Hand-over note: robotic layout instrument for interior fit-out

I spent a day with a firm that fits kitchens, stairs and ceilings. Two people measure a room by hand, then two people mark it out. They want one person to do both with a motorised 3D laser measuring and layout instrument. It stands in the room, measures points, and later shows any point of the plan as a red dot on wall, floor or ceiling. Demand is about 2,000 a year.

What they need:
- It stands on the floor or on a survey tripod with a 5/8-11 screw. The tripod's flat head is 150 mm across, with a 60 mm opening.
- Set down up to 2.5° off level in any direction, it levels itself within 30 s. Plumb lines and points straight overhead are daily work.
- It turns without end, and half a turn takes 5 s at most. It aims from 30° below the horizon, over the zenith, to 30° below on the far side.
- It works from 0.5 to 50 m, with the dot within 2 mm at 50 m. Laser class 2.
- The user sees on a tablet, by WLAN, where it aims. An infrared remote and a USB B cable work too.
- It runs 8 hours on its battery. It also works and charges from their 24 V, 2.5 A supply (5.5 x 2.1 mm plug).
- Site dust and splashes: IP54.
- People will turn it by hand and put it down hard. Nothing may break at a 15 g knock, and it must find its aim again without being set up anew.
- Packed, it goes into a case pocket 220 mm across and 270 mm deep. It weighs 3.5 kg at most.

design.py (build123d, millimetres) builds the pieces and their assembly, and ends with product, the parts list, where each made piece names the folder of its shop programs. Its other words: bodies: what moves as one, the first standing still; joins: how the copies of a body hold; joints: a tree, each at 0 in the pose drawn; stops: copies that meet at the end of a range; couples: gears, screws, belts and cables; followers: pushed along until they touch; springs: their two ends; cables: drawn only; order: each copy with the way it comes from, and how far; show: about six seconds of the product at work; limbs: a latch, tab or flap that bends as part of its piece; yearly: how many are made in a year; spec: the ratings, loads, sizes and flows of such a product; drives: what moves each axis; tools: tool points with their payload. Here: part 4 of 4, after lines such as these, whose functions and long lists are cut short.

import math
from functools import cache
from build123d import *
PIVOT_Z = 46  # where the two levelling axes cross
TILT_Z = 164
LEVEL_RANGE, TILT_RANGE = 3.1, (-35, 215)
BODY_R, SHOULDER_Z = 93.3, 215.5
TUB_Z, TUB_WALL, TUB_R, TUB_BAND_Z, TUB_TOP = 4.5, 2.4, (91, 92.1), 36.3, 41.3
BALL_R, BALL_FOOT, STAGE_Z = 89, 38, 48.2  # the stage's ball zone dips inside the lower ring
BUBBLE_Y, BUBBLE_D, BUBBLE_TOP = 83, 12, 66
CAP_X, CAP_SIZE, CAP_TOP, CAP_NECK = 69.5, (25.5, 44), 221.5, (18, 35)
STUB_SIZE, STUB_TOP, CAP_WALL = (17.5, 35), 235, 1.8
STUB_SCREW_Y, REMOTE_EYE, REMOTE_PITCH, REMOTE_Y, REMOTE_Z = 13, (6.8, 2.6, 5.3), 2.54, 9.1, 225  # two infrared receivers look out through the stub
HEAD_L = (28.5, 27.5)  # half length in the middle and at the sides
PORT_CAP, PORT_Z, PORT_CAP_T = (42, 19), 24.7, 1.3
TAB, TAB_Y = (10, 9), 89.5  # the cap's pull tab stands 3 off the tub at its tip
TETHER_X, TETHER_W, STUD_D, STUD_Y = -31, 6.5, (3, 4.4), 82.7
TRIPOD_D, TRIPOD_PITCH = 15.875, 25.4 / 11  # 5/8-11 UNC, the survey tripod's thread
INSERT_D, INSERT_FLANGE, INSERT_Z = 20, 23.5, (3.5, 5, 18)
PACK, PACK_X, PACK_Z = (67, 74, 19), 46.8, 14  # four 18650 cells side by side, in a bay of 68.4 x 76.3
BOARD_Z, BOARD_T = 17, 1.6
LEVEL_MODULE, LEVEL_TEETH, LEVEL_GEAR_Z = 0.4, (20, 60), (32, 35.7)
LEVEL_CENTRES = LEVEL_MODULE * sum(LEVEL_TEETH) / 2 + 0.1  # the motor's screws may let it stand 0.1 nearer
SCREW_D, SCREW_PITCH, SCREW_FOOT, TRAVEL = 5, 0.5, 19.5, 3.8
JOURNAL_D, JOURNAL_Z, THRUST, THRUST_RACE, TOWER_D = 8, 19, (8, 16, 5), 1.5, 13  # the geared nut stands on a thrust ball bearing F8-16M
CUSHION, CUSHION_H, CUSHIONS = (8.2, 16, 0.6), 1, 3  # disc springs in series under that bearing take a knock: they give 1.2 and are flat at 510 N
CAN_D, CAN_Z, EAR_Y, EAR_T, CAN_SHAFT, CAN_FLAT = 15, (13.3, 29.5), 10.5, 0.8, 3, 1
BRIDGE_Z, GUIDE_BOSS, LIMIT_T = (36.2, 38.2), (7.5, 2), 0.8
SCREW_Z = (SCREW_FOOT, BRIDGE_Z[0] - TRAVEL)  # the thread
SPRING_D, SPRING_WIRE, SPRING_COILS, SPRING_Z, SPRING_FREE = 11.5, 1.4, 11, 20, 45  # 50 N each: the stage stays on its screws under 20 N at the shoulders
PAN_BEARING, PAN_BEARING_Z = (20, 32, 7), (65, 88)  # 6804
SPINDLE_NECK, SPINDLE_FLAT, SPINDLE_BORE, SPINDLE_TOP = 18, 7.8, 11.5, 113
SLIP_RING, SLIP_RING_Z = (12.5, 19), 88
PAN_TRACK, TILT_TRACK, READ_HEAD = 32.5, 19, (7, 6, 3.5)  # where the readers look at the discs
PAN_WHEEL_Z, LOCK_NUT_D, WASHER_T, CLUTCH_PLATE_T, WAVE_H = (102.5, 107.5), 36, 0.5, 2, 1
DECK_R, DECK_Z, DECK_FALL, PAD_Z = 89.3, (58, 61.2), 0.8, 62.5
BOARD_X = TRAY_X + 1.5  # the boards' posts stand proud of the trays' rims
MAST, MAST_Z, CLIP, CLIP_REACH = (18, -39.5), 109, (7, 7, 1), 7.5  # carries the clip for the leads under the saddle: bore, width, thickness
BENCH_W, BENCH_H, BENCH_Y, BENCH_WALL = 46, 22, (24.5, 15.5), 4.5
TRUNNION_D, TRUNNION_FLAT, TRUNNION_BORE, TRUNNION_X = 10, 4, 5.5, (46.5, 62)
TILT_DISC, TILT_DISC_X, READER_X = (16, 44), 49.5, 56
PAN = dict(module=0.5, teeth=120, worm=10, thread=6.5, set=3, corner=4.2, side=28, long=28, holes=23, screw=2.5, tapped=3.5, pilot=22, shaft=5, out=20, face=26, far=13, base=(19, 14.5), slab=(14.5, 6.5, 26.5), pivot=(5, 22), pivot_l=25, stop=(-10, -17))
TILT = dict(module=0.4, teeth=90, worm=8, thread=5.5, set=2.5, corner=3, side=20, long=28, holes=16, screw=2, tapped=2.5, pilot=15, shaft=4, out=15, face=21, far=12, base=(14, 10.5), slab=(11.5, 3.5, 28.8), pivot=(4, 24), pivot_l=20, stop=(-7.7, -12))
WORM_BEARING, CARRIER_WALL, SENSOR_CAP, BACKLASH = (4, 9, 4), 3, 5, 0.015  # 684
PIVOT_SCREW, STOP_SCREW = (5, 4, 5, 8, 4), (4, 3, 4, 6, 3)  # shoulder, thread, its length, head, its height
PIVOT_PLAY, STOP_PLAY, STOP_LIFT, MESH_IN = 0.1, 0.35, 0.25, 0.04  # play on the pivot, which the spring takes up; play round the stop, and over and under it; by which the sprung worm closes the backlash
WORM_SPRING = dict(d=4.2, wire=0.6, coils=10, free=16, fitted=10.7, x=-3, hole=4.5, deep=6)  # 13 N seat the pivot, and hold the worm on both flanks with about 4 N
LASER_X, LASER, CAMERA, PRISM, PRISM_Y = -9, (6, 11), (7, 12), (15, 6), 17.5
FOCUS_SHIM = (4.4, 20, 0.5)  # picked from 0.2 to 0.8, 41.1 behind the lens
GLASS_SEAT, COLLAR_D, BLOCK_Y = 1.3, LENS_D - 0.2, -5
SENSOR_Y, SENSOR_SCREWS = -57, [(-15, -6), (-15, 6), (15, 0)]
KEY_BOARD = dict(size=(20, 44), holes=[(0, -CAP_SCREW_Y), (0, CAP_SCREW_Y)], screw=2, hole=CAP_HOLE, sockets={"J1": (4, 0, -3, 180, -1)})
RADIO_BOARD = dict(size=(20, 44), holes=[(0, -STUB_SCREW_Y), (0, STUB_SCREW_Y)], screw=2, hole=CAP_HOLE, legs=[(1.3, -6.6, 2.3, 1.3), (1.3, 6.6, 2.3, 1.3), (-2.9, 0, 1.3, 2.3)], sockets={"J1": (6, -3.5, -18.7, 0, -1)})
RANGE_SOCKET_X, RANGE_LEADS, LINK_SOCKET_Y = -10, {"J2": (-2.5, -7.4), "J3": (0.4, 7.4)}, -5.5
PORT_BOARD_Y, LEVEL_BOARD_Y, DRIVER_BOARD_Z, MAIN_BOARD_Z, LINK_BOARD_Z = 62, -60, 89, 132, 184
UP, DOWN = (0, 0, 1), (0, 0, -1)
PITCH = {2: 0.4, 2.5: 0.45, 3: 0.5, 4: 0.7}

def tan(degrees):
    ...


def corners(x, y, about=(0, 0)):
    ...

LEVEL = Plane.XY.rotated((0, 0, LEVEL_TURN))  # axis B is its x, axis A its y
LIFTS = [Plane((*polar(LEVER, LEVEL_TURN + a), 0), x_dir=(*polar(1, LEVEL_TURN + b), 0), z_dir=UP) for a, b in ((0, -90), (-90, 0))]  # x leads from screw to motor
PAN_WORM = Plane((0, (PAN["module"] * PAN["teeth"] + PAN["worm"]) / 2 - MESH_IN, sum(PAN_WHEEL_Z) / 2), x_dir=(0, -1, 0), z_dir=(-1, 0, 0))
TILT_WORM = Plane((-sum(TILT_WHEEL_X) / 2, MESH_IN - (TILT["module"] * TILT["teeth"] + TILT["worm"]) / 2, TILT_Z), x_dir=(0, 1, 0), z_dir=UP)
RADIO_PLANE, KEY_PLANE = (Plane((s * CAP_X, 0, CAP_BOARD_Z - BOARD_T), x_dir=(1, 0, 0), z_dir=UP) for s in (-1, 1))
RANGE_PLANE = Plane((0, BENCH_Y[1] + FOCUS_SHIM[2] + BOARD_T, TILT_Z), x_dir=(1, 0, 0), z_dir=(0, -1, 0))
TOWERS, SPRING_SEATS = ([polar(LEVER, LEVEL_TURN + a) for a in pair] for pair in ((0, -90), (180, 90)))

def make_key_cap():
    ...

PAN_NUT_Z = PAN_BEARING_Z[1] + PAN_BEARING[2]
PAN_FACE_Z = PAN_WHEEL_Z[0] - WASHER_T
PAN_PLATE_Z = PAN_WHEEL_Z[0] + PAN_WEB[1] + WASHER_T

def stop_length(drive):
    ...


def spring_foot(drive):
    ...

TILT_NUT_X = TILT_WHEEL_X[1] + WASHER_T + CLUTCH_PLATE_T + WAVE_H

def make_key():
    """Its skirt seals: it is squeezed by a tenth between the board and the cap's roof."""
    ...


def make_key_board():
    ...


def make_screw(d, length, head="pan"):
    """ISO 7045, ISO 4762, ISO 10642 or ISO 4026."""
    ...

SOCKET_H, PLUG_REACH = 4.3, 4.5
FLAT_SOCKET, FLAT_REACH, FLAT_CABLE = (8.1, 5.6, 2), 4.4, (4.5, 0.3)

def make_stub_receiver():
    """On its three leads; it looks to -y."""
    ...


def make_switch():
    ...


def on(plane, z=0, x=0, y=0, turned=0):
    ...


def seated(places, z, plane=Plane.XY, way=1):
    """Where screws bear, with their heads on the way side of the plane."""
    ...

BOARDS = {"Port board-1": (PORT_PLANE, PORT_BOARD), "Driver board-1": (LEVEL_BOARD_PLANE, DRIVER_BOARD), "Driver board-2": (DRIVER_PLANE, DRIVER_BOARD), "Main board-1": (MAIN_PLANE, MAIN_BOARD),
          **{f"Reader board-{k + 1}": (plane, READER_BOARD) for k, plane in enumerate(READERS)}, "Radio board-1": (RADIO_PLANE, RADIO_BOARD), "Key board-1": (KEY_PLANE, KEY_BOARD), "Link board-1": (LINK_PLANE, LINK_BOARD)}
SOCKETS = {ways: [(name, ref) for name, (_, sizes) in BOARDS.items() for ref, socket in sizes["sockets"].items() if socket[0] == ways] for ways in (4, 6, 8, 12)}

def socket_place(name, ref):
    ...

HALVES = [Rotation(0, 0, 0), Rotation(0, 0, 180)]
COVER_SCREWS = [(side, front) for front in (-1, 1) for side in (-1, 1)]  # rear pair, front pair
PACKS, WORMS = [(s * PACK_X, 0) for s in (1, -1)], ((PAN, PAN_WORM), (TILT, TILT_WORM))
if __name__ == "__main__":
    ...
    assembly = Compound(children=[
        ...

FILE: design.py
        *[on(RADIO_PLANE, BOARD_T) * half * Location((0, -REMOTE_Y, 0)) * make_stub_receiver() for half in HALVES],  # Stub receiver
        Location((CAP_X, 0, 0)) * make_key_cap(),  # Key cap-1
        Location((CAP_X, 0, 0)) * make_key(),  # Key-1
        on(KEY_PLANE) * make_key_board(),  # Key board-1
        on(KEY_PLANE, BOARD_T) * make_switch(),  # Key switch-1
        *[at * make_screw(2.2, 6.5) for plane, sizes in ((RADIO_PLANE, RADIO_BOARD), (KEY_PLANE, KEY_BOARD)) for at in seated(sizes["holes"], 0, plane, -1)],  # Cap screw
    ])


# ======== The product

DARK, YELLOW = "#393b45 plastic", "#f9dd3f plastic"
LEFTWARD, RIGHTWARD, FORWARD, REARWARD = (-1, 0, 0), (1, 0, 0), (0, -1, 0), (0, 1, 0)


def n(name, first=1, last=None):
    """The copies first to last of a piece."""
    return [f"{name}-{k}" for k in range(first, (last or first) + 1)]


def one(*names):
    return [f"{name}-1" for name in names]


def made(name, material, finish, folder=None, **more):
    return {name: {"folder": folder or name.lower().replace(" ", "_").replace("-", "_"), "material": material, "finish": finish, **more}}


def bought(what, *names, **more):
    return {name: {"bought": what, **more} for name in names}


def thread(male, d, pitch, start, end, x=0, y=0):
    return {"male": male, "d": d, "pitch": pitch, "from": [x, y, start], "to": [x, y, end]}


def stepper(name, drive, what, grams):
    holes = [thread(False, drive["screw"], PITCH[drive["screw"]], 0, -drive["tapped"], x, y) for x, y in corners(drive["holes"] / 2, drive["holes"] / 2)]
    return {**bought(what, name, material="laminated steel", finish="black paint", grams=grams, threads=holes), **bought(what, name + " shaft", material="stainless steel 303", finish="ground steel", grams=round(drive["shaft"] ** 2 / 4))}


def shoulder_screw(name, sizes, length, grams):
    shoulder, d, threaded = sizes[:3]
    return bought(f"precision shoulder screw {shoulder} x {length:g}, thread M{d} x {threaded}", name, material="hardened steel, 40 HRC", finish="ground steel", grams=grams, threads=[thread(True, d, PITCH[d], -threaded, 0)])


def back_off(drive):
    """Degrees by which a carrier swings out of mesh, until it meets its stop screw."""
    return round(math.degrees(STOP_PLAY / math.dist(drive["pivot"], drive["stop"])), 2)


def sockets_of(*boards):
    return [f"Socket {ways}-{k + 1}" for ways, places in SOCKETS.items() for k, (name, _) in enumerate(places) if name in boards]


def put(copies, way=UP, travel=40):
    return {"put": copies, "from": list(way), "travel": travel}


def put_by(copies, *moves):
    return {"put": copies, "path": [list(move) for move in moves]}


def each(copies, way=UP, travel=40):
    return [put([copy], way, travel) for copy in copies]


def dispensed(*copies):
    return {"put": list(copies), "in_place": "poured"}


def group(name, *steps):
    return {"group": name, "steps": list(steps)}


def fitted(name, top=(), below=()):
    """A board with its sockets and other large parts, soldered aside."""
    plane, sizes = BOARDS[name]
    side = next(iter(sizes["sockets"].values()))[4]
    return group(name, {"put": [name]}, put(sockets_of(name), plane.z_dir * side, 15), *each(top, plane.z_dir, 25), *each(below, -plane.z_dir, 15))


def worm_drive(name, plane, k):
    ahead = plane.z_dir
    return [group(f"{name} worm", {"put": one(f"{name} worm")}, put(n("Worm bearing outer", k) + n("Worm bearing inner", k), ahead, 15)),
            group(f"{name} motor", {"put": one(f"{name} motor", f"{name} motor shaft")}, put([f"@{name} worm"], ahead), put(one(f"{name} worm screw"), plane.y_dir, 10)),
            group(f"{name} drive", {"put": one(f"{name} carrier")}, put([f"@{name} motor"], -ahead, 60), put(n(f"{name} motor screw", 1, 4), ahead, 8), put(n("Worm spring", k), ahead, 15))]


def mouth(name, ref, across=0):
    """Where a lead leaves its plug."""
    return tuple((socket_place(name, ref) * Location((across, -PLUG_REACH, SOCKET_H / 2))).position)


def lead(d, colour, body, *points, then=None):
    """A cable by its corners, each bent to a little over three diameters; then: (corner, body) from which another body carries it."""
    points, through = [Vector(p) for p in points], []
    ways = [(b - a).normalized() for a, b in zip(points, points[1:])]
    for k, point in enumerate(points):
        before, after = ways[max(k - 1, 0)], ways[min(k, len(ways) - 1)]
        reach = 3.25 * d * tan(before.get_angle(after) / 2)
        for spot, way in ((point - before * reach, before), (point + after * reach, after)):
            if not through or (spot - Vector(through[-1][1])).length > 0.5:
                through.append([then[1] if then and k >= then[0] else body, [round(v, 2) for v in spot], [round(v, 3) for v in way]])
    return {"d": d, "finish": f"{colour} plastic", "through": through}


def twin_leads(colour, *points, apart=(0.5, -0.5, -0.5), d=1.2, body="upper", then=None):
    """Two twisted leads side by side: supply and signals."""
    points, ends = [Vector(p) for p in points], {0: 1, len(points) - 1: -2}
    ways = {k: (points[k] - points[other]).normalized() for k, other in ends.items()}
    shifts = [Vector(apart) - ways[k] * ways[k].dot(Vector(apart)) if k in ways else Vector(apart) for k in range(len(points))]
    return [lead(d, shade, body, *(p + shift * side for p, shift in zip(points, shifts)), then=then) for side, shade in ((1, "red"), (-1, colour))]


def to_main(ref, y):
    """The last corner before a socket on the main board's edge, and the plug."""
    x, _, z = end = mouth("Main board-1", ref)
    return (x, y, z), end


def in_clip(y, z, start, end):
    """A lead's straight through the clip, so far off its middle."""
    return [(x, MAST[1] - CLIP_REACH + y, MAST_Z + CLIP[0] / 2 + CLIP[2] + z) for x in (start, end)]


def pack_lead(d, colour, ref, across):
    """From a pack's inner end, along the channel between the packs."""
    x, _, z = end = mouth("Port board-1", ref, across)
    return lead(d, colour, "base", (math.copysign(PACK_X - PACK[0] / 2, x), 20 + abs(x), z), (x, 20 + abs(x), z), end)


def port_riser(ref, side):
    """Out of a socket on the port board's side, and up over the board."""
    x, y, z = mouth("Port board-1", ref)
    return (x, y, z), (x + side * 9, y, z), (x + side * 9, y, z + 17)


def levelling_leads(lift, ref, side):
    motor, sensor = (mouth("Driver board-1", ref, across * side) for across in (0, -3.5))
    top = BRIDGE_Z[1] + 1.6
    return [lead(1.8, "blue", "base", (lift.from_local_coords((LEVEL_CENTRES, 0)).X - side * CAN_D / 2, *motor[1:]), motor),
            lead(1.2, "grey", "base", lift.from_local_coords((LEVEL_CENTRES + 2.5, 0, top)), lift.from_local_coords((LEVEL_CENTRES + 10, 0, top)), (side * 28.5, *sensor[1:]), sensor)]


LEAD_Z, LEAD_X = BOARD_Z + BOARD_T + SOCKET_H / 2, BOARD_X + BOARD_T + SOCKET_H / 2
READER_LEAD_X, READER_LEAD_Z = READER_X + BOARD_T + SOCKET_H / 2, PAD_Z + BOARD_T + SOCKET_H / 2
FLAT_X, FLAT_Y, UNDER_YOKE_Z = BOARD_X + BOARD_T + FLAT_SOCKET[2] / 2, BENCH_Y[1] + FOCUS_SHIM[2] - FLAT_SOCKET[2] / 2, 35
SEAM_STRIPS = {"Shoulder strip": ("Upright cover B-2", "Upright cover A-2"), "Corner strip": ("Upright cover B-2", "Upright cover A-2"), "Shell strip": ("Lower shell-2", "Lower shell-2")}  # the right and the left bead are laid on these
BASE_TURN, LIFT_MM = LEVEL_TEETH[1] / LEVEL_TEETH[0], SCREW_PITCH / 360

product = {
    "name": "Robotic 3D layout instrument",
    "yearly": 2000,
    "pieces": {
        **made("Base tub", "PC-ABS", DARK), **made("Port cap", "silicone", "#2c2d31 rubber"), **made("Foot", "rubber EPDM", "#2c2d31 rubber"), **made("Lower ring", "PC-ABS", YELLOW), **made("Stage ring", "PC-ABS", YELLOW), **made("Upper ring", "PC-ABS", YELLOW),
        **made("Lower shell", "PC-ABS", DARK), **made("Upright cover A", "PC-ABS", YELLOW), **made("Upright cover B", "PC-ABS", YELLOW), **made("Inner cover", "PC-ABS", "#4b4c51 plastic"), **made("Side grip", "PC-ABS", DARK),
        **made("Dark plug", "TPE", DARK, "plug"), **made("Yellow plug", "TPE", YELLOW, "plug"), **made("Stub", "PC", "#303134 plastic"), **made("Key cap", "PC", "#303134 plastic"), **made("Key", "silicone", "#77797d rubber"),
        **made("Well seal", "silicone", "#2c2d31 rubber"), **made("Head shell", "PC-ABS", YELLOW), **made("Head floor", "PC-ABS", YELLOW), **made("Bezel", "PC-ABS", "#5d5e63 plastic"),
        **made("Base plate", "aluminium A380", "aluminium"), **made("Levelling plate", "aluminium A380", "aluminium"), **made("U-frame", "aluminium A380", "aluminium"),
        **made("Centre post", "aluminium 6061-T6", "hard anodised aluminium", threads=[thread(False, INSERT_D, 1, INSERT_Z[1], INSERT_Z[2] + 2)]),
        **made("Tripod insert", "brass C360", "brass", threads=[thread(True, INSERT_D, 1, INSERT_Z[1] + 2, INSERT_Z[2]), thread(False, TRIPOD_D, TRIPOD_PITCH, INSERT_Z[0], INSERT_Z[2])]),
        **made("Gimbal ring", "aluminium 7075-T6", "hard anodised aluminium"), **made("Gimbal yoke", "aluminium 6061-T6", "aluminium"), **made("Seat", "stainless steel 420", "ground steel"), **made("Level bridge", "acetal (POM)", "white plastic"), **made("Pinion", "brass C360", "brass"),
        **made("Level screw", "stainless steel 420", "stainless steel", threads=[thread(True, SCREW_D, SCREW_PITCH, *SCREW_Z)]),
        **made("Geared nut", "brass C360", "brass", threads=[thread(False, SCREW_D, SCREW_PITCH, JOURNAL_Z, LEVEL_GEAR_Z[1])]),
        **made("Level spring", "stainless steel 304", "stainless steel"), **made("Worm spring", "stainless steel 304", "stainless steel"), **made("Battery strap", "stainless steel 304", "stainless steel"), **made("Battery pad", "foam", "black foam"),
        **made("Spindle", "stainless steel 303", "stainless steel", threads=[thread(True, PAN_BEARING[0], 1, PAN_NUT_Z, PAN_FACE_Z - 0.3), thread(True, SPINDLE_NECK, 1, PAN_PLATE_Z + CLUTCH_PLATE_T, SPINDLE_TOP)]),
        **made("Lock nut", "stainless steel 303", "stainless steel", threads=[thread(False, PAN_BEARING[0], 1, PAN_NUT_Z, PAN_FACE_Z)]),
        **made("Inner spacer", "stainless steel 303", "stainless steel"), **made("Retainer", "stainless steel 304", "stainless steel"),
        **made("Pan wheel", "phosphor bronze", "bronze"), **made("Tilt wheel", "phosphor bronze", "bronze"), **made("Pan worm", "stainless steel 303", "stainless steel"), **made("Tilt worm", "stainless steel 303", "stainless steel"),
        **made("Pan friction washer", "cork", "cork"), **made("Tilt friction washer", "cork", "cork"), **made("Trunnion felt", "felt", "grey felt"),
        **made("Pan clutch plate", "stainless steel 304", "stainless steel"), **made("Tilt clutch plate", "stainless steel 304", "stainless steel"), **made("Stop plate", "stainless steel 304", "stainless steel"),
        **made("Pan carrier", "aluminium 6061-T6", "aluminium"), **made("Tilt carrier", "aluminium 6061-T6", "aluminium"), **made("Cartridge", "aluminium 6061-T6", "aluminium"), **made("Disc hub", "aluminium 6061-T6", "aluminium"),
        **made("Trunnion", "stainless steel 303", "stainless steel", threads=[thread(True, TRUNNION_D, 0.75, TILT_NUT_X - WAVE_H, TRUNNION_X[1])]), **made("Optical bench", "aluminium 6061-T6", "black anodised aluminium"),
        **made("Focus shim", "stainless steel 304", "stainless steel"), **made("Echo boot", "foam", "black foam"), **made("Reference boot", "silicone", "black rubber"),
        **{name: piece for kind in ("Port", "Driver", "Main", "Reader", "Range", "Radio", "Key", "Link") for name, piece in made(f"{kind} board", "FR4", "black" if kind == "Range" else "green").items()},
        **bought("ISO7045 M2x4", "Well screw"), **bought("ISO7045 M2x5", "Head front screw"), **bought("ISO7045 M2x6", "Retainer screw", "Reader screw", "Tilt sensor screw", "Range board screw"), **bought("ISO7045 M2x8", "Cartridge screw"),
        **bought("ISO7045 M2x14", "Bridge screw"), **bought("ISO4762 M2x5", "Tilt motor screw"), **bought("ISO4762 M2x6", "Trunnion screw"), **bought("TAPPING 2.2x6.5", "Head rear screw", "Cap screw"),
        **bought("ISO7045 M2.5x6", "Pan motor screw", "Cover screw", "Base board screw", "Upper board screw", "Stage ring screw", "Upper ring screw", "Inner cover screw"),
        **bought("ISO7045 M2.5x8", "Grip screw"), **bought("ISO7045 M2.5x14", "Yoke screw"),
        **bought("ISO7045 M3x6", "Tub screw", "Strap screw", "Clip screw"), **bought("ISO7045 M3x8", "Post screw"), **bought("ISO10642 M3x8", "Spindle screw"),
        **bought("ISO4026 M3x3", "Pan worm screw"), **bought("ISO4026 M2.5x2.5", "Tilt worm screw"), **bought("ISO4026 M2.5x5", "Lock nut screw"),
        **bought("hardened dowel pin 3 m6 x 12, steel, ISO 8734", "Gimbal pin", material="hardened steel, 60 HRC", finish="ground steel", grams=0.66),
        **bought("disc spring DIN 2093 B, 16 x 8.2 x 0.6, 410 N", "Disc spring", material="spring steel", finish="blackened steel", grams=0.7),
        **shoulder_screw("Pan pivot screw", PIVOT_SCREW, PAN["pivot_l"], 5.6), **shoulder_screw("Tilt pivot screw", PIVOT_SCREW, TILT["pivot_l"], 4.8),
        **shoulder_screw("Pan stop screw", STOP_SCREW, stop_length(PAN), 1.3), **shoulder_screw("Tilt stop screw", STOP_SCREW, stop_length(TILT), 1.2),
        **bought("thrust ball bearing F8-16M, 8 x 16 x 5", "Thrust bearing lower", "Thrust bearing upper", material="bearing steel 100Cr6", finish="ground steel", grams=2),
        **bought("hardened dowel pin 3 m6 x 10, steel, ISO 8734", "Stop pin", material="hardened steel, 60 HRC", finish="ground steel", grams=0.55),
        **bought("BEARING 6804", "Pan bearing inner", "Pan bearing outer"), **bought("BEARING 6801", "Tilt bearing inner", "Tilt bearing outer"), **bought("BEARING 684", "Worm bearing inner", "Worm bearing outer"),
        **bought("wave spring washer 20 x 28 x 0.3, 40 N at its working height of 1", "Pan clutch spring", material="spring steel", finish="steel", grams=0.7),
        **bought("wave spring washer 10 x 16 x 0.2, 20 N at its working height of 1", "Tilt clutch spring", material="spring steel", finish="steel", grams=0.2),
        **bought("wave spring washer for bearing 6801, 20.6 x 17.6 x 0.25, 25 N", "Bearing spring", material="spring steel", finish="steel", grams=0.2),
        **bought("wave spring washer for bearing 6201, 31.6 x 26.4 x 0.4, 50 N", "Pan bearing spring", material="spring steel", finish="steel", grams=0.744, flexible=True),
        **bought("snap ring for a bore of 21, groove 21.8 x 1.1", "Snap ring", material="spring steel", finish="blackened steel", grams=0.8, flexible=True),
        **bought("shim ring 17.6 x 20.8 x 1", "Bearing shim", material="stainless steel 304", finish="steel", grams=0.8),
        **bought("self-locking slotted round nut M18 x 1", "Pan clutch nut", material="stainless steel 303", finish="steel", grams=13, threads=[thread(False, SPINDLE_NECK, 1, 0, 4)]),
        **bought("self-locking slotted round nut M10 x 0.75", "Trunnion nut", material="stainless steel 303", finish="steel", grams=4, threads=[thread(False, TRUNNION_D, 0.75, 0, 3.5)]),
        **bought("thin-walled sleeving 5.4 x 5, 45 long", "Cable sleeve", material="PET", finish="black plastic", grams=0.4),
        **bought("silicone tube 3 x 5, 5 long", "Stop sleeve", material="silicone", finish="red rubber", grams=0.07),
        **bought("self-adhesive closed-cell EPDM foam band 6.5 x 1.2 with a PTFE slip face", "Waist wiper", material="foam", finish="black foam", grams=0.8),
        **bought("self-adhesive pile tape 2 x 1.8, 5 N a metre", "Pan felt", material="felt", finish="grey felt", grams=0.5),
        # A dispenser lays the beads of each cover in one run; they cure and stay on it, so that a cover comes off and goes on again with its gasket
        **bought("foamed-in-place closed-cell polyurethane gasket, bead 1.2 to 1.5", "Inner gasket", "Grip strip", "Skirt strip", "Cup strip", material="foam", finish="black foam", grams=0.25),
        **bought("foamed-in-place closed-cell polyurethane gasket, bead 1.2 to 1.5", *SEAM_STRIPS, "Hem strip", "Head strip", material="foam", finish="black foam", grams=0.03),
        **bought("foamed-in-place closed-cell polyurethane gasket, flat bead 3 x 0.8", "Bezel strip", material="foam", finish="black foam", grams=0.03),
        **bought("closed-cell sponge ring 22.5 x 1.5", "Trunnion strip", material="foam", finish="black foam", grams=0.03), **bought("closed-cell sponge ring 27 x 2, 6 high", "Cap strip", material="foam", finish="black foam", grams=0.15),
        **bought("nylon P-clip for a bundle of 7, M3", "Cable clip", material="PA6", finish="white plastic", grams=0.3),
        **stepper("Pan motor", PAN, "stepper motor NEMA 11, 28 x 28, 0.045 N m, 0.67 A, with rear magnet and angle sensor", 85),
        **stepper("Tilt motor", TILT, "stepper motor NEMA 8, 20 x 28, 0.016 N m, 0.4 A, with rear magnet and angle sensor", 52),
        **bought("geared stepper motor 15 mm with a D-shaft, 12 V 0.15 A, 1:20, 0.022 N m", "Level motor", material="steel", finish="zinc steel", grams=14),
        **bought("geared stepper motor 15 mm with a D-shaft, 12 V 0.15 A, 1:20, 0.022 N m", "Level motor shaft", material="steel", finish="steel", grams=0.6),
        **bought("lithium-ion battery pack 4S 18650, 14.4 V 2.6 Ah, with protection board on top, fuse and thermistor 10k", "Battery", material="PVC", finish="blue plastic", grams=200),
        **bought("capsule slip ring 12.5 mm, 12 ways with a USB 2.0 pair, 2 A", "Slip ring", material="PBT-GF30", finish="black plastic", grams=6),
        **bought("capsule slip ring 12.5 mm, 12 ways with a USB 2.0 pair, 2 A", "Slip ring rotor", material="PBT-GF30", finish="black plastic", grams=1),
        **bought("absolute-coded glass disc 70 x 42 x 1.5", "Pan disc", material="glass", finish="clear", grams=8), **bought("absolute-coded glass disc 44 x 16 x 1.5", "Tilt disc", material="glass", finish="clear", grams=5),
        **bought("absolute reflective encoder read head 7 x 6, 3.3 V, BiSS-C, 22 bits", "Read head", material="PBT-GF30", finish="black plastic", grams=0.3),
        **bought("reflective limit sensor 3.3 V", "Limit sensor", material="PBT-GF30", finish="black plastic", grams=0.5),
        **bought("two-axis tilt sensor 3.3 V, 3 degrees, with thermistor", "Tilt sensor", material="aluminium", finish="black anodised aluminium", grams=12),
        **bought("infrared receiver 38 kHz 3.3 V, on a two-screw foot", "Infrared receiver", material="PC", finish="#2a1518 plastic", grams=1),
        **bought("infrared receiver 38 kHz, 2.5 to 5.5 V, side-looking, 6.8 x 5.3 x 2.6", "Stub receiver", material="PC", finish="#2a1518 plastic", grams=0.3),
        **bought("laser diode with monitor diode in a collimator 6 mm, 650 nm, run at 0.9 mW, 35 mA at most", "Laser", material="brass", finish="brass", grams=2), **bought("USB camera module 5 megapixels with JPEG encoder, 19 degree lens, 5 V", "Camera", material="PC", finish="black plastic", grams=2),
        **bought("light guide 1.5, acrylic, black jacket, 32 long", "Light guide", material="acrylic", finish="black plastic", grams=0.07),
        **bought("rhomboid beam-splitter prism 15 x 6 x 6, with a frosted spot for the reference", "Beam combiner", material="glass", finish="clear", grams=1.4), **bought("band-pass filter 650 nm, 9.9 x 1", "Filter", material="glass", finish="clear", grams=0.1),
        **bought("coated aspheric lens 17.3, f 42.5, with a flat and a near-range facet", "Lens", material="glass", finish="#5f8fc4 plastic", grams=1), **bought("coated window 12.4 x 9.5 x 1.5, one corner cut", "Window", material="glass", finish="#8ea8f2 plastic", grams=0.5),
        **bought("circular level 12 mm, 1 degree a mm, on a two-screw foot", "Bubble", material="glass", finish="#d8d8d0 plastic", grams=2),
        **{name: piece for ways in SOCKETS for name, piece in bought(f"JST GH socket with plug, {ways} ways, 1 A a pin", f"Socket {ways}", material="PA6", finish="white plastic", grams=ways / 20).items()},
        **bought("flat-cable socket FH12, 8 ways at 0.5, 0.5 A a pin", "Head socket", "Link socket", material="PA6", finish="white plastic", grams=0.2),
        **bought("USB B socket for boards", "USB socket", material="steel", finish="nickel", grams=3), **bought("sealed supply socket for a 5.5 x 2.1 plug, 24 V 2.5 A", "Supply socket", material="PBT-GF30", finish="black plastic", grams=2),

        **bought("USB A socket, upright, for boards", "Stick socket", material="steel", finish="nickel", grams=2), **bought("USB WLAN stick 5 V", "WLAN stick", material="ABS", finish="black plastic", grams=2),
        **bought("tact switch 6 x 6 x 5, 4 N, 32 V 50 mA", "Key switch", material="PA6", finish="black plastic", grams=0.3),
    },
    "bodies": {
        "base": one("Base plate"),
        **{f"screw {axis}": n("Level screw", k) for k, axis in ((1, "A"), (2, "B"))},
        **{f"nut {axis}": n("Geared nut", k) + n("Thrust bearing upper", k) for k, axis in ((1, "A"), (2, "B"))},
        **{f"pinion {axis}": n("Pinion", k) + n("Level motor shaft", k) for k, axis in ((1, "A"), (2, "B"))},
        "gimbal": one("Gimbal ring"),
        "stage": [*one("Levelling plate", "Gimbal yoke", "Stage ring", "Pan felt", "Spindle", "Pan disc", "Slip ring", "Inner spacer", "Lock nut", "Lock nut screw", "Pan wheel", "Pan clutch plate", "Pan clutch spring", "Pan clutch nut"),
                  *n("Gimbal pin", 3, 4), *n("Yoke screw", 1, 4), *n("Seat", 1, 2), *n("Stage ring screw", 1, 4), *n("Spindle screw", 1, 4), *n("Pan bearing inner", 1, 2), *n("Pan friction washer", 1, 2)],
        "upper": [*one("U-frame", "Upper ring", "Pan bearing spring", "Retainer", "Slip ring rotor", "Pan pivot screw", "Pan stop screw", "Tilt pivot screw", "Tilt stop screw", "Bearing spring", "Bearing shim", "Tilt sensor", "Bubble", "Infrared receiver",
                       "Main board", "Stub", "Radio board", "Stick socket", "WLAN stick", "Key cap", "Key", "Key board", "Key switch", "Link board", "Link socket", "Skirt strip", "Cable clip", "Clip screw"), "Driver board-2", *sockets_of(*list(BOARDS)[2:]),
                  *(copy for name in ("Pan bearing outer", "Cartridge", "Tilt bearing outer", "Snap ring", "Trunnion felt", "Stop pin", "Stop sleeve",
                                      "Inner cover", "Lower shell", "Upright cover A", "Upright cover B", "Side grip", "Well seal", *SEAM_STRIPS, "Inner gasket", "Cap strip", "Grip strip", "Stub receiver") for copy in n(name, 1, 2)),
                  *(copy for name in ("Retainer screw", "Reader board", "Read head", "Dark plug", "Yellow plug", "Cap screw", "Hem strip", "Grip screw", "Inner cover screw") for copy in n(name, 1, 4)),
                  *n("Upper ring screw", 1, 6), *n("Cartridge screw", 1, 6), *n("Well screw", 1, 4), *n("Reader screw", 1, 8), *n("Cover screw", 1, 8), *n("Tilt sensor screw", 1, 3), *n("Upper board screw", 1, 12)],
        **{f"{name.lower()} carrier": one(f"{name} carrier", f"{name} motor") + n(f"{name} motor screw", 1, 4) + n("Worm bearing outer", k) for k, name in ((1, "Pan"), (2, "Tilt"))},
        "pan worm": one("Pan worm", "Pan worm screw", "Pan motor shaft", "Worm bearing inner"),
        "tilt worm": [*one("Tilt worm", "Tilt worm screw", "Tilt motor shaft"), "Worm bearing inner-2"],
        "head": [*one("Optical bench", "Laser", "Camera", "Beam combiner", "Filter", "Range board", "Head socket", "Head shell", "Head floor", "Bezel", "Bezel strip", "Light guide", "Lens", "Window", "Stop plate", "Tilt wheel", "Tilt clutch plate", "Tilt clutch spring",
                      "Disc hub", "Tilt disc", "Cable sleeve", "Echo boot", "Reference boot"), *n("Trunnion screw", 1, 6),
                 *(copy for name in ("Trunnion", "Tilt bearing inner", "Tilt friction washer", "Trunnion nut", "Range board screw", "Head front screw", "Head rear screw", "Head strip", "Trunnion strip", "Focus shim") for copy in n(name, 1, 2))],
    },
    # Screws in metal and the tripod insert are set with threadlocker; worms, levelling screws, gears and all pivots are greased
    # The gimbal's pins are pressed in with a block in the fork's slot, and the yoke's wall on an anvil
    # Bearing seats are ground to k5 where a ring is pressed on and to h5 on the spindle; all are drawn at their nominal size
    "joins": [
        *([copy, "Base tub-1", "glue"] for copy in n("Foot", 1, 3)), [*one("Lower ring", "Base tub"), "glue"], [*one("Waist wiper", "Lower ring"), "glue"], [*one("Pan felt", "Levelling plate"), "glue"],
        *([f"{a}-{k}", f"{b}-{k}", how] for k in (1, 2) for a, b, how in (("Pinion", "Level motor shaft", "glue"), ("Stop sleeve", "Stop pin", "glue"), ("Trunnion felt", "Cartridge", "glue"),
                                                                         ("Tilt bearing inner", "Trunnion", "press"), ("Snap ring", "Cartridge", "snap"))),
        *([f"{a}-{k}", f"{b}-1", how] for k in (1, 2) for a, b, how in (("Seat", "Levelling plate", "press"), ("Gimbal pin", "Centre post", "press"), ("Stop pin", "Cartridge", "press"), ("Battery pad", "Base plate", "glue"))),
        *([f"Battery-{k}", f"Battery pad-{k}", "glue"] for k in (1, 2)), *([copy, "Gimbal yoke-1", "press"] for copy in n("Gimbal pin", 3, 4)),
        [*one("Port cap", "Base tub"), "snap"], [*one("Stop plate", "Trunnion"), "glue"], [*one("Pan disc", "Levelling plate"), "glue"], [*one("Tilt disc", "Disc hub"), "glue"], [*one("Slip ring", "Spindle"), "glue"], [*one("Cable sleeve", "Trunnion"), "glue"],
        *(join for k, name in ((1, "Pan"), (2, "Tilt")) for join in ([f"Worm bearing outer-{k}", f"{name} carrier-1", "glue"], [f"Worm bearing inner-{k}", f"{name} worm-1", "press"])),
        *([f"{name}-{k + 1}", cover, "glue"] for name, covers in SEAM_STRIPS.items() for k, cover in enumerate(covers)), [*one("Cup strip", "Base tub"), "glue"],
        *([f"{name}-{k}", cover, "glue"] for k, cap in ((1, "Stub-1"), (2, "Key cap-1")) for name, cover in (("Inner gasket", f"Inner cover-{k}"), ("Head strip", "Head floor-1"), ("Cap strip", cap))),
        *([f"{a}-{k}", f"{b}-{k}", "glue"] for k in (1, 2) for a, b in (("Grip strip", "Side grip"), ("Trunnion strip", "Trunnion"))), [*one("Skirt strip", "Upper ring"), "glue"], [*one("Bezel strip", "Bezel"), "glue"],
        *([f"Hem strip-{k + 1}", f"Lower shell-{1 + k // 2}", "glue"] for k in range(4)),
        ["Well seal-1", "Bubble-1", "press"], ["Well seal-2", "Infrared receiver-1", "press"],
        *([copy, "Optical bench-1", "glue"] for copy in one("Laser", "Camera", "Beam combiner", "Filter", "Light guide", "Lens", "Bezel", "Echo boot")), [*one("Window", "Bezel"), "glue"], [*one("Reference boot", "Range board"), "glue"],
        *([copy, name, "solder"] for name in BOARDS for copy in sockets_of(name)), *([f"Read head-{k}", f"Reader board-{k}", "solder"] for k in range(1, 5)), *([copy, "Radio board-1", "solder"] for copy in n("Stub receiver", 1, 2)),
        *([*one(a, b), "solder"] for a, b in (("USB socket", "Port board"), ("Supply socket", "Port board"), ("Head socket", "Range board"), ("Link socket", "Link board"), ("Stick socket", "Radio board"), ("Key switch", "Key board"))),
        *([f"Dark plug-{k + 1}", f"Lower shell-{1 + (front < 0)}", "press"] for k, (side, front) in enumerate(COVER_SCREWS)),
        *([f"Yellow plug-{k + 1}", f"Upright cover {'A' if side == front else 'B'}-{1 + (front < 0)}", "press"] for k, (side, front) in enumerate(COVER_SCREWS)),
    ],
    "joints": [
        {"name": "level A", "type": "hinge", "on": "base", "moves": "gimbal", "at": [0, 0, PIVOT_Z], "axis": list(LEVEL.y_dir), "range": [-LEVEL_RANGE, LEVEL_RANGE]},
        {"name": "level B", "type": "hinge", "on": "gimbal", "moves": "stage", "at": [0, 0, PIVOT_Z], "axis": list(LEVEL.x_dir), "range": [-LEVEL_RANGE, LEVEL_RANGE]},
        {"name": "pan", "type": "hinge", "on": "stage", "moves": "upper", "at": [0, 0, PAN_BEARING_Z[0]], "axis": UP},
        {"name": "tilt", "type": "hinge", "on": "upper", "moves": "head", "at": [0, 0, TILT_Z], "axis": LEFTWARD, "range": TILT_RANGE},
        *(joint for name, (drive, plane) in zip(("pan", "tilt"), WORMS) for joint in (
            {"name": f"{name} carrier", "type": "hinge", "on": "upper", "moves": f"{name} carrier", "at": list(plane.from_local_coords((drive["pivot"][0], 0, drive["pivot"][1]))), "axis": list(plane.y_dir), "range": [0, back_off(drive)]},
            {"name": f"{name} worm", "type": "hinge", "on": f"{name} carrier", "moves": f"{name} worm", "at": list(plane.origin), "axis": list(plane.z_dir)})),
        *(joint for axis, lift in zip("AB", LIFTS) for joint in (
            {"name": f"screw {axis}", "type": "slide", "on": "base", "moves": f"screw {axis}", "at": list(lift.offset(BRIDGE_Z[0]).origin), "axis": UP, "range": [-TRAVEL, TRAVEL]},
            {"name": f"nut {axis}", "type": "hinge", "on": "base", "moves": f"nut {axis}", "at": list(lift.offset(LEVEL_GEAR_Z[0]).origin), "axis": UP},
            {"name": f"pinion {axis}", "type": "hinge", "on": "base", "moves": f"pinion {axis}", "at": list(lift.from_local_coords((LEVEL_CENTRES, 0, LEVEL_GEAR_Z[0]))), "axis": UP})),
    ],
    "limbs": [{"name": "port cap", "of": "Port cap-1", "box": [[TETHER_X + TETHER_W, STUD_Y, TUB_Z], [BODY_R, BODY_R + 1, TUB_TOP]], "at": [TETHER_X + TETHER_W, TAB_Y, PORT_Z], "axis": UP, "range": [0, 120]}],
    "stops": [
        *({"joint": f"screw {axis}", "at": way * TRAVEL, "between": [f"Level screw-{k}", f"Level bridge-{k}" if way > 0 else "Base plate-1"]} for k, axis in ((1, "A"), (2, "B")) for way in (-1, 1)),
        *({"joint": f"{name.lower()} carrier", "at": at, "between": one(f"{name} {a}", f"{name} {b}")} for name, drive in (("Pan", PAN), ("Tilt", TILT)) for at, a, b in ((0, "worm", "wheel"), (back_off(drive), "carrier", "stop screw"))),
    ],
    "followers": [{"joint": f"level {axis}", "between": [f"Seat-{k}", f"Level screw-{k}"], "toward": 1} for k, axis in ((1, "A"), (2, "B"))],
    "couples": [  # the motors drive: worms turn their wheels, pinions their nuts, nuts lift their screws; each pair is counted from its axis
        {"follows": "pan worm", "drive": "pan", "ratio": PAN["teeth"], "between": one("Pan worm", "Pan wheel")},
        {"follows": "tilt worm", "drive": "tilt", "ratio": -TILT["teeth"], "between": one("Tilt worm", "Tilt wheel")},
        *(couple for k, axis in ((1, "A"), (2, "B")) for couple in (
            {"follows": f"nut {axis}", "drive": f"screw {axis}", "ratio": -1 / LIFT_MM, "between": [f"Geared nut-{k}", f"Level screw-{k}"]},
            {"follows": f"pinion {axis}", "drive": f"nut {axis}", "ratio": -BASE_TURN, "between": [f"Pinion-{k}", f"Geared nut-{k}"]})),
    ],
    "springs": [
        *({"copy": f"Level spring-{k + 1}", "from": ["base", [x, y, SPRING_Z]], "to": ["stage", [x, y, STAGE_Z]]} for k, (x, y) in enumerate(SPRING_SEATS)),
        *({"copy": f"Worm spring-{k}", "from": [f"{name} carrier", list(plane.from_local_coords(spring_foot(drive)))], "to": ["upper", list(plane.offset(WORM_SPRING["fitted"]).from_local_coords(spring_foot(drive)))]}
          for k, name, (drive, plane) in zip((1, 2), ("pan", "tilt"), WORMS)),
    ],
    # At switch-off both screws run up until the stage lies on its two rear stop posts: so it is locked for transport, and cannot lift off and snap back
    "drives": [  # pan and tilt give what their clutches pass; a levelling screw lifts 110 N even at a friction of 0.17, and needs 70; together the two are driven to 3.1 degrees at most
        {"joint": "pan", "by": one("Pan motor", "Pan motor shaft"), "rated": 0.3, "peak": 0.4, "speed": 45},
        {"joint": "tilt", "by": one("Tilt motor", "Tilt motor shaft"), "rated": 0.08, "peak": 0.1, "speed": 45},
        *({"joint": f"screw {axis}", "by": [f"Level motor-{k}", f"Level motor shaft-{k}"], "rated": 75, "peak": 100, "speed": 0.3} for k, axis in ((1, "A"), (2, "B"))),
    ],
    "tools": [{"on": "Window-1", "at": [0, -HEAD_L[0], TILT_Z], "payload_kg": 0}],
    # Rails: 24 V from the supply socket through a 2 A fuse, clamped and damped, to the port board's charger (behind a blocking diode; 0.7 A, from 0 to 45 C, ended at 0.1 A or by its timer) and to a converter of 17.5 V, 1.5 A, that runs the instrument meanwhile;
    #   else 14.4 V, 1.5 A at most, from the two packs (5.2 Ah, 75 Wh). Either passes the main switch and another 2 A fuse, and goes on two pins a pole to the base's driver board and, through the slip ring,
    #   to the main board; there 5 V 1.5 A (hub, WLAN stick, head) and 3.3 V 1 A (processor, video module, sensors).
    # Motors: pan (0.67 A) and tilt (0.4 A) with their angle sensors on J3 and J2 of the upper driver board; both levelling motors (0.15 A) with their limit sensors on J2 and J3 of the lower one.
    # Main board: J1 slip ring, J2 upper driver board, J3 link board and head (rangefinder, camera), J4 WLAN stick and the stub's infrared receivers, J5 and J10 tilt readers, J6 and J9 pan readers, J7 tilt sensor,
    #   J8 rear infrared receiver, J11 key.
    # USB: camera, processor and WLAN stick hang on one hub; a switch gives it to the video module, or through the slip ring to the USB B socket when a cable is plugged in.
    # On and off: the key closes the main switch, the processor holds it, and lets go at a second press or when the packs are low. Nothing behind the switch draws current then.
    # Stopping: the key, through a diode, or the watchdog drops the enable line of both driver boards and of the laser. There are no brakes: worms and screws lock.
    # All leads are finished and tested before they are fitted: the slip ring's plug passes the spindle end on, and the head's flat cable, 4.5 wide, has no plug and lies untwisted at the zenith.
    # Service loops: the slip ring's lead is plugged into the port board's left edge while the stage is held 60 above its place, the key's while its cap is in the hand; their spare 80 are then laid over board and tray.
    "cables": [
        *(pack_lead(d, colour, ref, across) for ref in ("J3", "J4") for d, colour, across in ((1.6, "red", -1.9), (0.8, "white", 0), (1.6, "black", 1.9))),
        lead(2.6, "black", "base", *port_riser("J5", -1), *((x, y, UNDER_YOKE_Z) for x, y in ((14, 59), (14, 41.5), (-11.3, 41.5), (-11.3, 16), (0, 0))), (0, 0, SLIP_RING_Z), then=(8, "stage")),
        lead(2.6, "grey", "base", *port_riser("J6", 1), *((x, y, UNDER_YOKE_Z) for x, y in ((11, 18), (19, 6), (19, -8), (4, -20))), (0, -32.5, LEAD_Z), mouth("Driver board-1", "J1")),
        *levelling_leads(LIFTS[0], "J2", 1), *levelling_leads(LIFTS[1], "J3", -1),
        lead(2.6, "black", "upper", (0, 0, SLIP_RING_Z + SLIP_RING[1] + 3), (0, 0, 120), *in_clip(2.1, 0.3, 0, 27), (42, -35, 106), *to_main("J1", -35)),
        lead(2.6, "grey", "upper", mouth("Driver board-2", "J1"), (-LEAD_X, 0, 119), (-LEAD_X, -44, 119), (-20, -44, 119), *in_clip(0, 2.1, 0, 25), (38, -43.5, 119), (52, -44, 127), *to_main("J2", -44)),
        lead(FLAT_CABLE[1], "white", "head", (RANGE_SOCKET_X - FLAT_REACH, FLAT_Y, TILT_Z), (-16.2, FLAT_Y, TILT_Z), (-16.2, 0, TILT_Z), (-FLAT_X, 0, TILT_Z), (-FLAT_X, 0, LINK_BOARD_Z + LINK_SOCKET_Y - FLAT_REACH), then=(3, "upper")),
        *twin_leads("orange", mouth("Link board-1", "J1"), (-LEAD_X, -29, LINK_BOARD_Z), (-LEAD_X, -29, 146), (-68, -45, 145), (-42, -48, 144), *in_clip(0, -1.6, -40, 39), (43, -47, 147), *to_main("J3", -43), apart=(0.7, -0.7, 0.6), d=1.6),
        *twin_leads("white", mouth("Radio board-1", "J1"), (-73.5, -31, 209), (-76, -30, 196), (-76, -30, 141), (-67, -48, 140), (-35, -51.5, 139), (-34, -51.5, 113.7), *in_clip(-2.3, 0.2, 0, 33), (35, -51.5, 141), (LEAD_X, -43, 141),
                    (76, -32, 141), (76, -32, 156), *to_main("J4", -33), apart=(0.5, 0.5, 0.5)),
        *twin_leads("white", mouth("Key board-1", "J1"), (CAP_X, 6.5, mouth("Key board-1", "J1")[2]), (60, 6.5, 208.5), (60, -32, 205), (LEAD_X, -32, 204), (LEAD_X, 10, 204), mouth("Main board-1", "J11")),
        *(pair for k, s, ref in ((3, -1, "J10"), (4, 1, "J5")) for pair in twin_leads("green", mouth(f"Reader board-{k}", "J1"), (READER_LEAD_X, s * -31, TILT_Z + s * TILT_TRACK), *to_main(ref, s * -31), apart=(0, 0, 0.7))),
        *twin_leads("green", mouth("Reader board-1", "J1"), (38, -PAN_TRACK, READER_LEAD_Z), (52, -PAN_TRACK, 81.5), *to_main("J6", -PAN_TRACK)),
        *twin_leads("green", mouth("Reader board-2", "J1"), (-16.5, PAN_TRACK, READER_LEAD_Z), (-16.5, PAN_TRACK, 81.5), *to_main("J9", PAN_TRACK), apart=(0.5, 0.5, -0.5)),
        *twin_leads("yellow", (11, SENSOR_Y, 68), (30, SENSOR_Y, 68), (55, -37, 71.5), *to_main("J7", -37)),
        *twin_leads("yellow", (3.6, BUBBLE_Y - 4.8, 62.8), (14, 64, 62.8), (55, 37, 71.5), *to_main("J8", 37), apart=(0.55, 0.45, 0.25)),
        lead(2, "blue", "tilt carrier", TILT_WORM.from_local_coords((0, 9, -TILT["face"] - TILT["long"] - SENSOR_CAP / 2)), (-LEAD_X, -22, 112.5), (-LEAD_X, -33, 101), (-LEAD_X, -33, DRIVER_BOARD_Z), mouth("Driver board-2", "J2"), then=(1, "upper")),
        lead(2, "blue", "pan carrier", PAN_WORM.from_local_coords((-9, 0, -PAN["face"] - PAN["long"] - SENSOR_CAP / 2)), (56.5, 53, 105), (-45, 53, 102), (-LEAD_X, 35, 102), (-LEAD_X, 33, DRIVER_BOARD_Z), mouth("Driver board-2", "J3"), then=(1, "upper")),
        *(lead(0.8, colour, "head", (LASER_X + x, LASER[1] + 0.5 - PRISM_Y, TILT_Z), (LASER_X + x, -3, TILT_Z), *(RANGE_PLANE.from_local_coords((*RANGE_LEADS["J2"], z)) + (x, 0, 0) for z in (10, BOARD_T))) for colour, x in (("red", -1), ("black", 0), ("white", 1))),
        lead(1, "orange", "head", (0, BLOCK_Y + 2, TILT_Z), (0, 2, TILT_Z), *(RANGE_PLANE.from_local_coords((*RANGE_LEADS["J3"], z)) for z in (8, BOARD_T))),
    ],
    "order": [
        {"put": one("Base plate")}, put(n("Battery pad", 1, 2)), put(n("Battery", 1, 2)), put(n("Battery strap", 1, 2)), put(n("Strap screw", 1, 4)),
        fitted("Port board-1", one("USB socket", "Supply socket")), put(["@Port board-1"]), fitted("Driver board-1"), put(["@Driver board-1"]), put(n("Base board screw", 1, 8)),
        *(step for k in (1, 2) for step in (
            group(f"level motor {k}", {"put": n("Level motor", k) + n("Level motor shaft", k)}, put(n("Pinion", k), UP, 10)), put([f"@level motor {k}"]),
            group(f"lift {k}", {"put": n("Level screw", k)}, put(n("Geared nut", k), DOWN, 25), put(n("Thrust bearing upper", k) + n("Thrust bearing lower", k), DOWN, 20),
                  *each(n("Disc spring", CUSHIONS * (k - 1) + 1, CUSHIONS * k)[::-1], DOWN, 20)), put([f"@lift {k}"]))),
        put(n("Level bridge", 1, 2)), put(n("Limit sensor", 1, 2)), put(n("Bridge screw", 1, 4)), put(n("Level spring", 1, 2)),
        group("post", {"put": one("Centre post")}, put(one("Tripod insert"), DOWN, 20), put(one("Gimbal ring"), UP, 20), put(n("Gimbal pin", 1), LEVEL.y_dir, 15), put(n("Gimbal pin", 2), -LEVEL.y_dir, 15),
              put(one("Gimbal yoke"), UP, 20), put(n("Gimbal pin", 3), LEVEL.x_dir, 15), put(n("Gimbal pin", 4), -LEVEL.x_dir, 15)),
        group("stage", {"put": one("Levelling plate")}, put(n("Seat", 1, 2), DOWN, 15), put(["@post"], DOWN, 20), put(n("Yoke screw", 1, 4), DOWN, 20),
              put(one("Stage ring"), DOWN, 50), put(n("Stage ring screw", 1, 4), DOWN, 15), put(one("Spindle")), put(n("Spindle screw", 1, 4)), put(one("Pan disc"), UP, 70), put(one("Pan felt")), put(one("Slip ring", "Slip ring rotor"))),
        put(["@stage"], UP, 60), put(n("Post screw", 1, 2), DOWN, 15),
        group("tub", {"put": one("Base tub")}, put(n("Foot", 1, 3), DOWN, 10), put(one("Lower ring"), UP, 15), put(one("Waist wiper"), UP, 15), dispensed("Cup strip-1")), put(["@tub"], DOWN, 60), put(n("Tub screw", 1, 4), DOWN, 15), put(one("Port cap"), REARWARD, 15),
        group("upper ring", {"put": one("Upper ring")}, dispensed("Skirt strip-1")),
        group("frame", {"put": one("U-frame")}, put(n("Pan bearing outer", 2) + n("Pan bearing inner", 2), DOWN, 45), put(one("Inner spacer"), DOWN, 40), put(one("Pan bearing outer", "Pan bearing inner"), DOWN, 20),
              *each(one("Pan bearing spring", "Retainer"), DOWN, 15), put(n("Retainer screw", 1, 4), DOWN, 15), put(["@upper ring"], DOWN, 15), put(n("Upper ring screw", 1, 6), DOWN, 15)),
        put(["@frame"], UP, 70), put(one("Lock nut"), UP, 120), put(one("Lock nut screw"), FORWARD, 15),
        *each(["Pan friction washer-1", "Pan wheel-1", "Pan friction washer-2", *one("Pan clutch plate", "Pan clutch spring", "Pan clutch nut")], UP, 120),
        *(step for k in (1, 2) for step in (fitted(f"Reader board-{k}", below=n("Read head", k)), put([f"@Reader board-{k}"], UP, 30))), put(n("Reader screw", 1, 4), UP, 15),
        put(one("Tilt sensor")), put(n("Tilt sensor screw", 1, 3), UP, 15), *each(one("Cable clip", "Clip screw"), UP, 15),
        *worm_drive("Pan", PAN_WORM, 1), put(["@Pan drive"], REARWARD, 60), put(one("Pan pivot screw", "Pan stop screw")),
        group("range board", {"put": one("Range board")}, put(one("Head socket", "Reference boot"), FORWARD, 10)), group("bezel", {"put": one("Bezel")}, dispensed("Bezel strip-1"), put(one("Window"), FORWARD, 10)),
        group("head floor", {"put": one("Head floor")}, dispensed(*n("Head strip", 1, 2))),
        group("head", {"put": one("Optical bench")}, put(one("Laser", "Camera"), REARWARD), put(one("Beam combiner", "Filter"), FORWARD, 30), put(one("Light guide"), REARWARD), put(one("Lens"), FORWARD, 10),
              put(n("Focus shim", 1, 2) + one("Echo boot"), REARWARD, 10), put(["@range board"], REARWARD, 20), put(n("Range board screw", 1, 2), REARWARD, 15),
              put_by(one("Head shell"), (0, -1.9, 0), (0, 0, 40)), put(["@bezel"], FORWARD, 15), put(["@head floor"], DOWN, 20), put(n("Head front screw", 1, 2) + n("Head rear screw", 1, 2), DOWN, 15)),
        put(["@head"], UP, 70),
        *(step for k, way, spring in ((1, LEFTWARD, "Bearing spring"), (2, RIGHTWARD, "Bearing shim")) for step in (
            group(f"trunnion {k}", {"put": n("Trunnion", k)}, put(n("Trunnion strip", k), -Vector(way), 10)), put([f"@trunnion {k}"], way, 70), put(n("Trunnion screw", 3 * k - 2, 3 * k), way, 50),
            group(f"cartridge {k}", {"put": n("Cartridge", k)}, put(one(spring), -Vector(way), 20), put(n("Tilt bearing outer", k) + n("Tilt bearing inner", k), -Vector(way), 20), *each(n("Snap ring", k) + n("Trunnion felt", k), -Vector(way), 15),
                  *([put(n("Stop pin", 1, 2), way, 15), put(n("Stop sleeve", 1, 2), way, 15)] if k == 1 else [])),
            put([f"@cartridge {k}"], way, 60), put(n("Cartridge screw", 3 * k - 2, 3 * k), way))),
        *each(["Stop plate-1", "Tilt friction washer-1", "Tilt wheel-1", "Tilt friction washer-2", *one("Tilt clutch plate", "Tilt clutch spring", "Trunnion nut")], LEFTWARD), put(one("Cable sleeve"), LEFTWARD, 50),
        *worm_drive("Tilt", TILT_WORM, 2), put_by(["@Tilt drive"], (0, -1.2, 0), (-45, 0, 0)), put(one("Tilt pivot screw", "Tilt stop screw"), LEFTWARD),
        group("tilt disc", {"put": one("Disc hub")}, put(one("Tilt disc"), RIGHTWARD, 15)), put(["@tilt disc"], RIGHTWARD), put(n("Trunnion nut", 2), RIGHTWARD),
        *(step for k in (3, 4) for step in (fitted(f"Reader board-{k}", below=n("Read head", k)), put([f"@Reader board-{k}"], RIGHTWARD, 30))), put(n("Reader screw", 5, 8), RIGHTWARD, 20),
        fitted("Driver board-2"), put(["@Driver board-2"], LEFTWARD), put(n("Upper board screw", 1, 4), LEFTWARD, 20), fitted("Main board-1"), put(["@Main board-1"], RIGHTWARD), put(n("Upper board screw", 5, 10), RIGHTWARD, 20),
        fitted("Link board-1", one("Link socket")), put(["@Link board-1"], LEFTWARD), put(n("Upper board screw", 11, 12), LEFTWARD, 20),
        *(step for k, way in ((2, REARWARD), (1, FORWARD)) for step in (
            group(f"inner cover {k}", {"put": n("Inner cover", k)}, dispensed(f"Inner gasket-{k}")), put([f"@inner cover {k}"], way, 100), put(n("Inner cover screw", 5 - 2 * k, 6 - 2 * k), way))),
        *(step for k, name, way in ((1, "Bubble", FORWARD), (2, "Infrared receiver", REARWARD)) for step in (group(name, {"put": one(name)}, put(n("Well seal", k), UP, 10)), put([f"@{name}"], way, 20))), put(n("Well screw", 1, 4), UP, 15),
        *(step for k, way in ((1, RIGHTWARD), (2, LEFTWARD)) for step in (group(f"grip {k}", {"put": n("Side grip", k)}, dispensed(f"Grip strip-{k}")), put([f"@grip {k}"], way))),
        put(n("Grip screw", 1, 2), REARWARD, 20), put(n("Grip screw", 3, 4), FORWARD, 20),
        group("shell 1", {"put": one("Lower shell")}, dispensed(*n("Hem strip", 1, 2))), group("shell 2", {"put": n("Lower shell", 2)}, dispensed(*n("Hem strip", 3, 4), *n("Shell strip", 1, 2))),
        *(group(cover, {"put": [cover]}, dispensed(f"Shoulder strip-{k + 1}", f"Corner strip-{k + 1}")) for k, cover in enumerate(SEAM_STRIPS["Corner strip"])),
        *each(["@shell 2", "@Upright cover A-2", "@Upright cover B-2"], REARWARD, 100), put(n("Cover screw", 1, 2) + n("Cover screw", 5, 6), REARWARD, 70),
        fitted("Radio board-1", one("Stick socket", "WLAN stick") + n("Stub receiver", 1, 2)), group("stub", {"put": one("Stub")}, put(n("Cap strip", 1), DOWN, 10), put(["@Radio board-1"], DOWN, 30), put(n("Cap screw", 1, 2), DOWN, 15)),
        fitted("Key board-1", one("Key switch")), group("key cap", {"put": one("Key cap")}, put(["Key-1", "Cap strip-2"], DOWN, 15), put(["@Key board-1"], DOWN, 15), put(n("Cap screw", 3, 4), DOWN, 15)),
        *(put_by([name], (0, -23, 0), (0, 0, 30)) for name in ("@stub", "@key cap")),
        *each(["@shell 1", *one("Upright cover A", "Upright cover B")], FORWARD, 100), put(n("Cover screw", 3, 4) + n("Cover screw", 7, 8), FORWARD, 70),
        put(n("Dark plug", 1, 2) + n("Yellow plug", 1, 2), REARWARD, 15), put(n("Dark plug", 3, 4) + n("Yellow plug", 3, 4), FORWARD, 15),
    ],
    "show": [
        {"move": {"screw A": -2.5, "screw B": 2.5}, "seconds": 0.8}, {"move": {"screw A": 0, "screw B": 0}, "seconds": 0.8}, {"light": True, "seconds": 0.2},
        {"move": {"pan": 50, "tilt": 25}, "seconds": 1}, {"move": {"pan": -40, "tilt": -30}, "seconds": 1.2}, {"move": {"pan": 0, "tilt": 70}, "seconds": 1}, {"move": {"pan": 180, "tilt": 110}, "seconds": 1.5},
    ],
    "spec": {"size": [2 * BODY_R, 2 * BODY_R, STUB_TOP], "grams": 2800, "volts": 14.4, "watts": 8, "ip": 54, "run_hours": 8, "mates": [["Tripod insert-1", "5/8-11"]]},
}
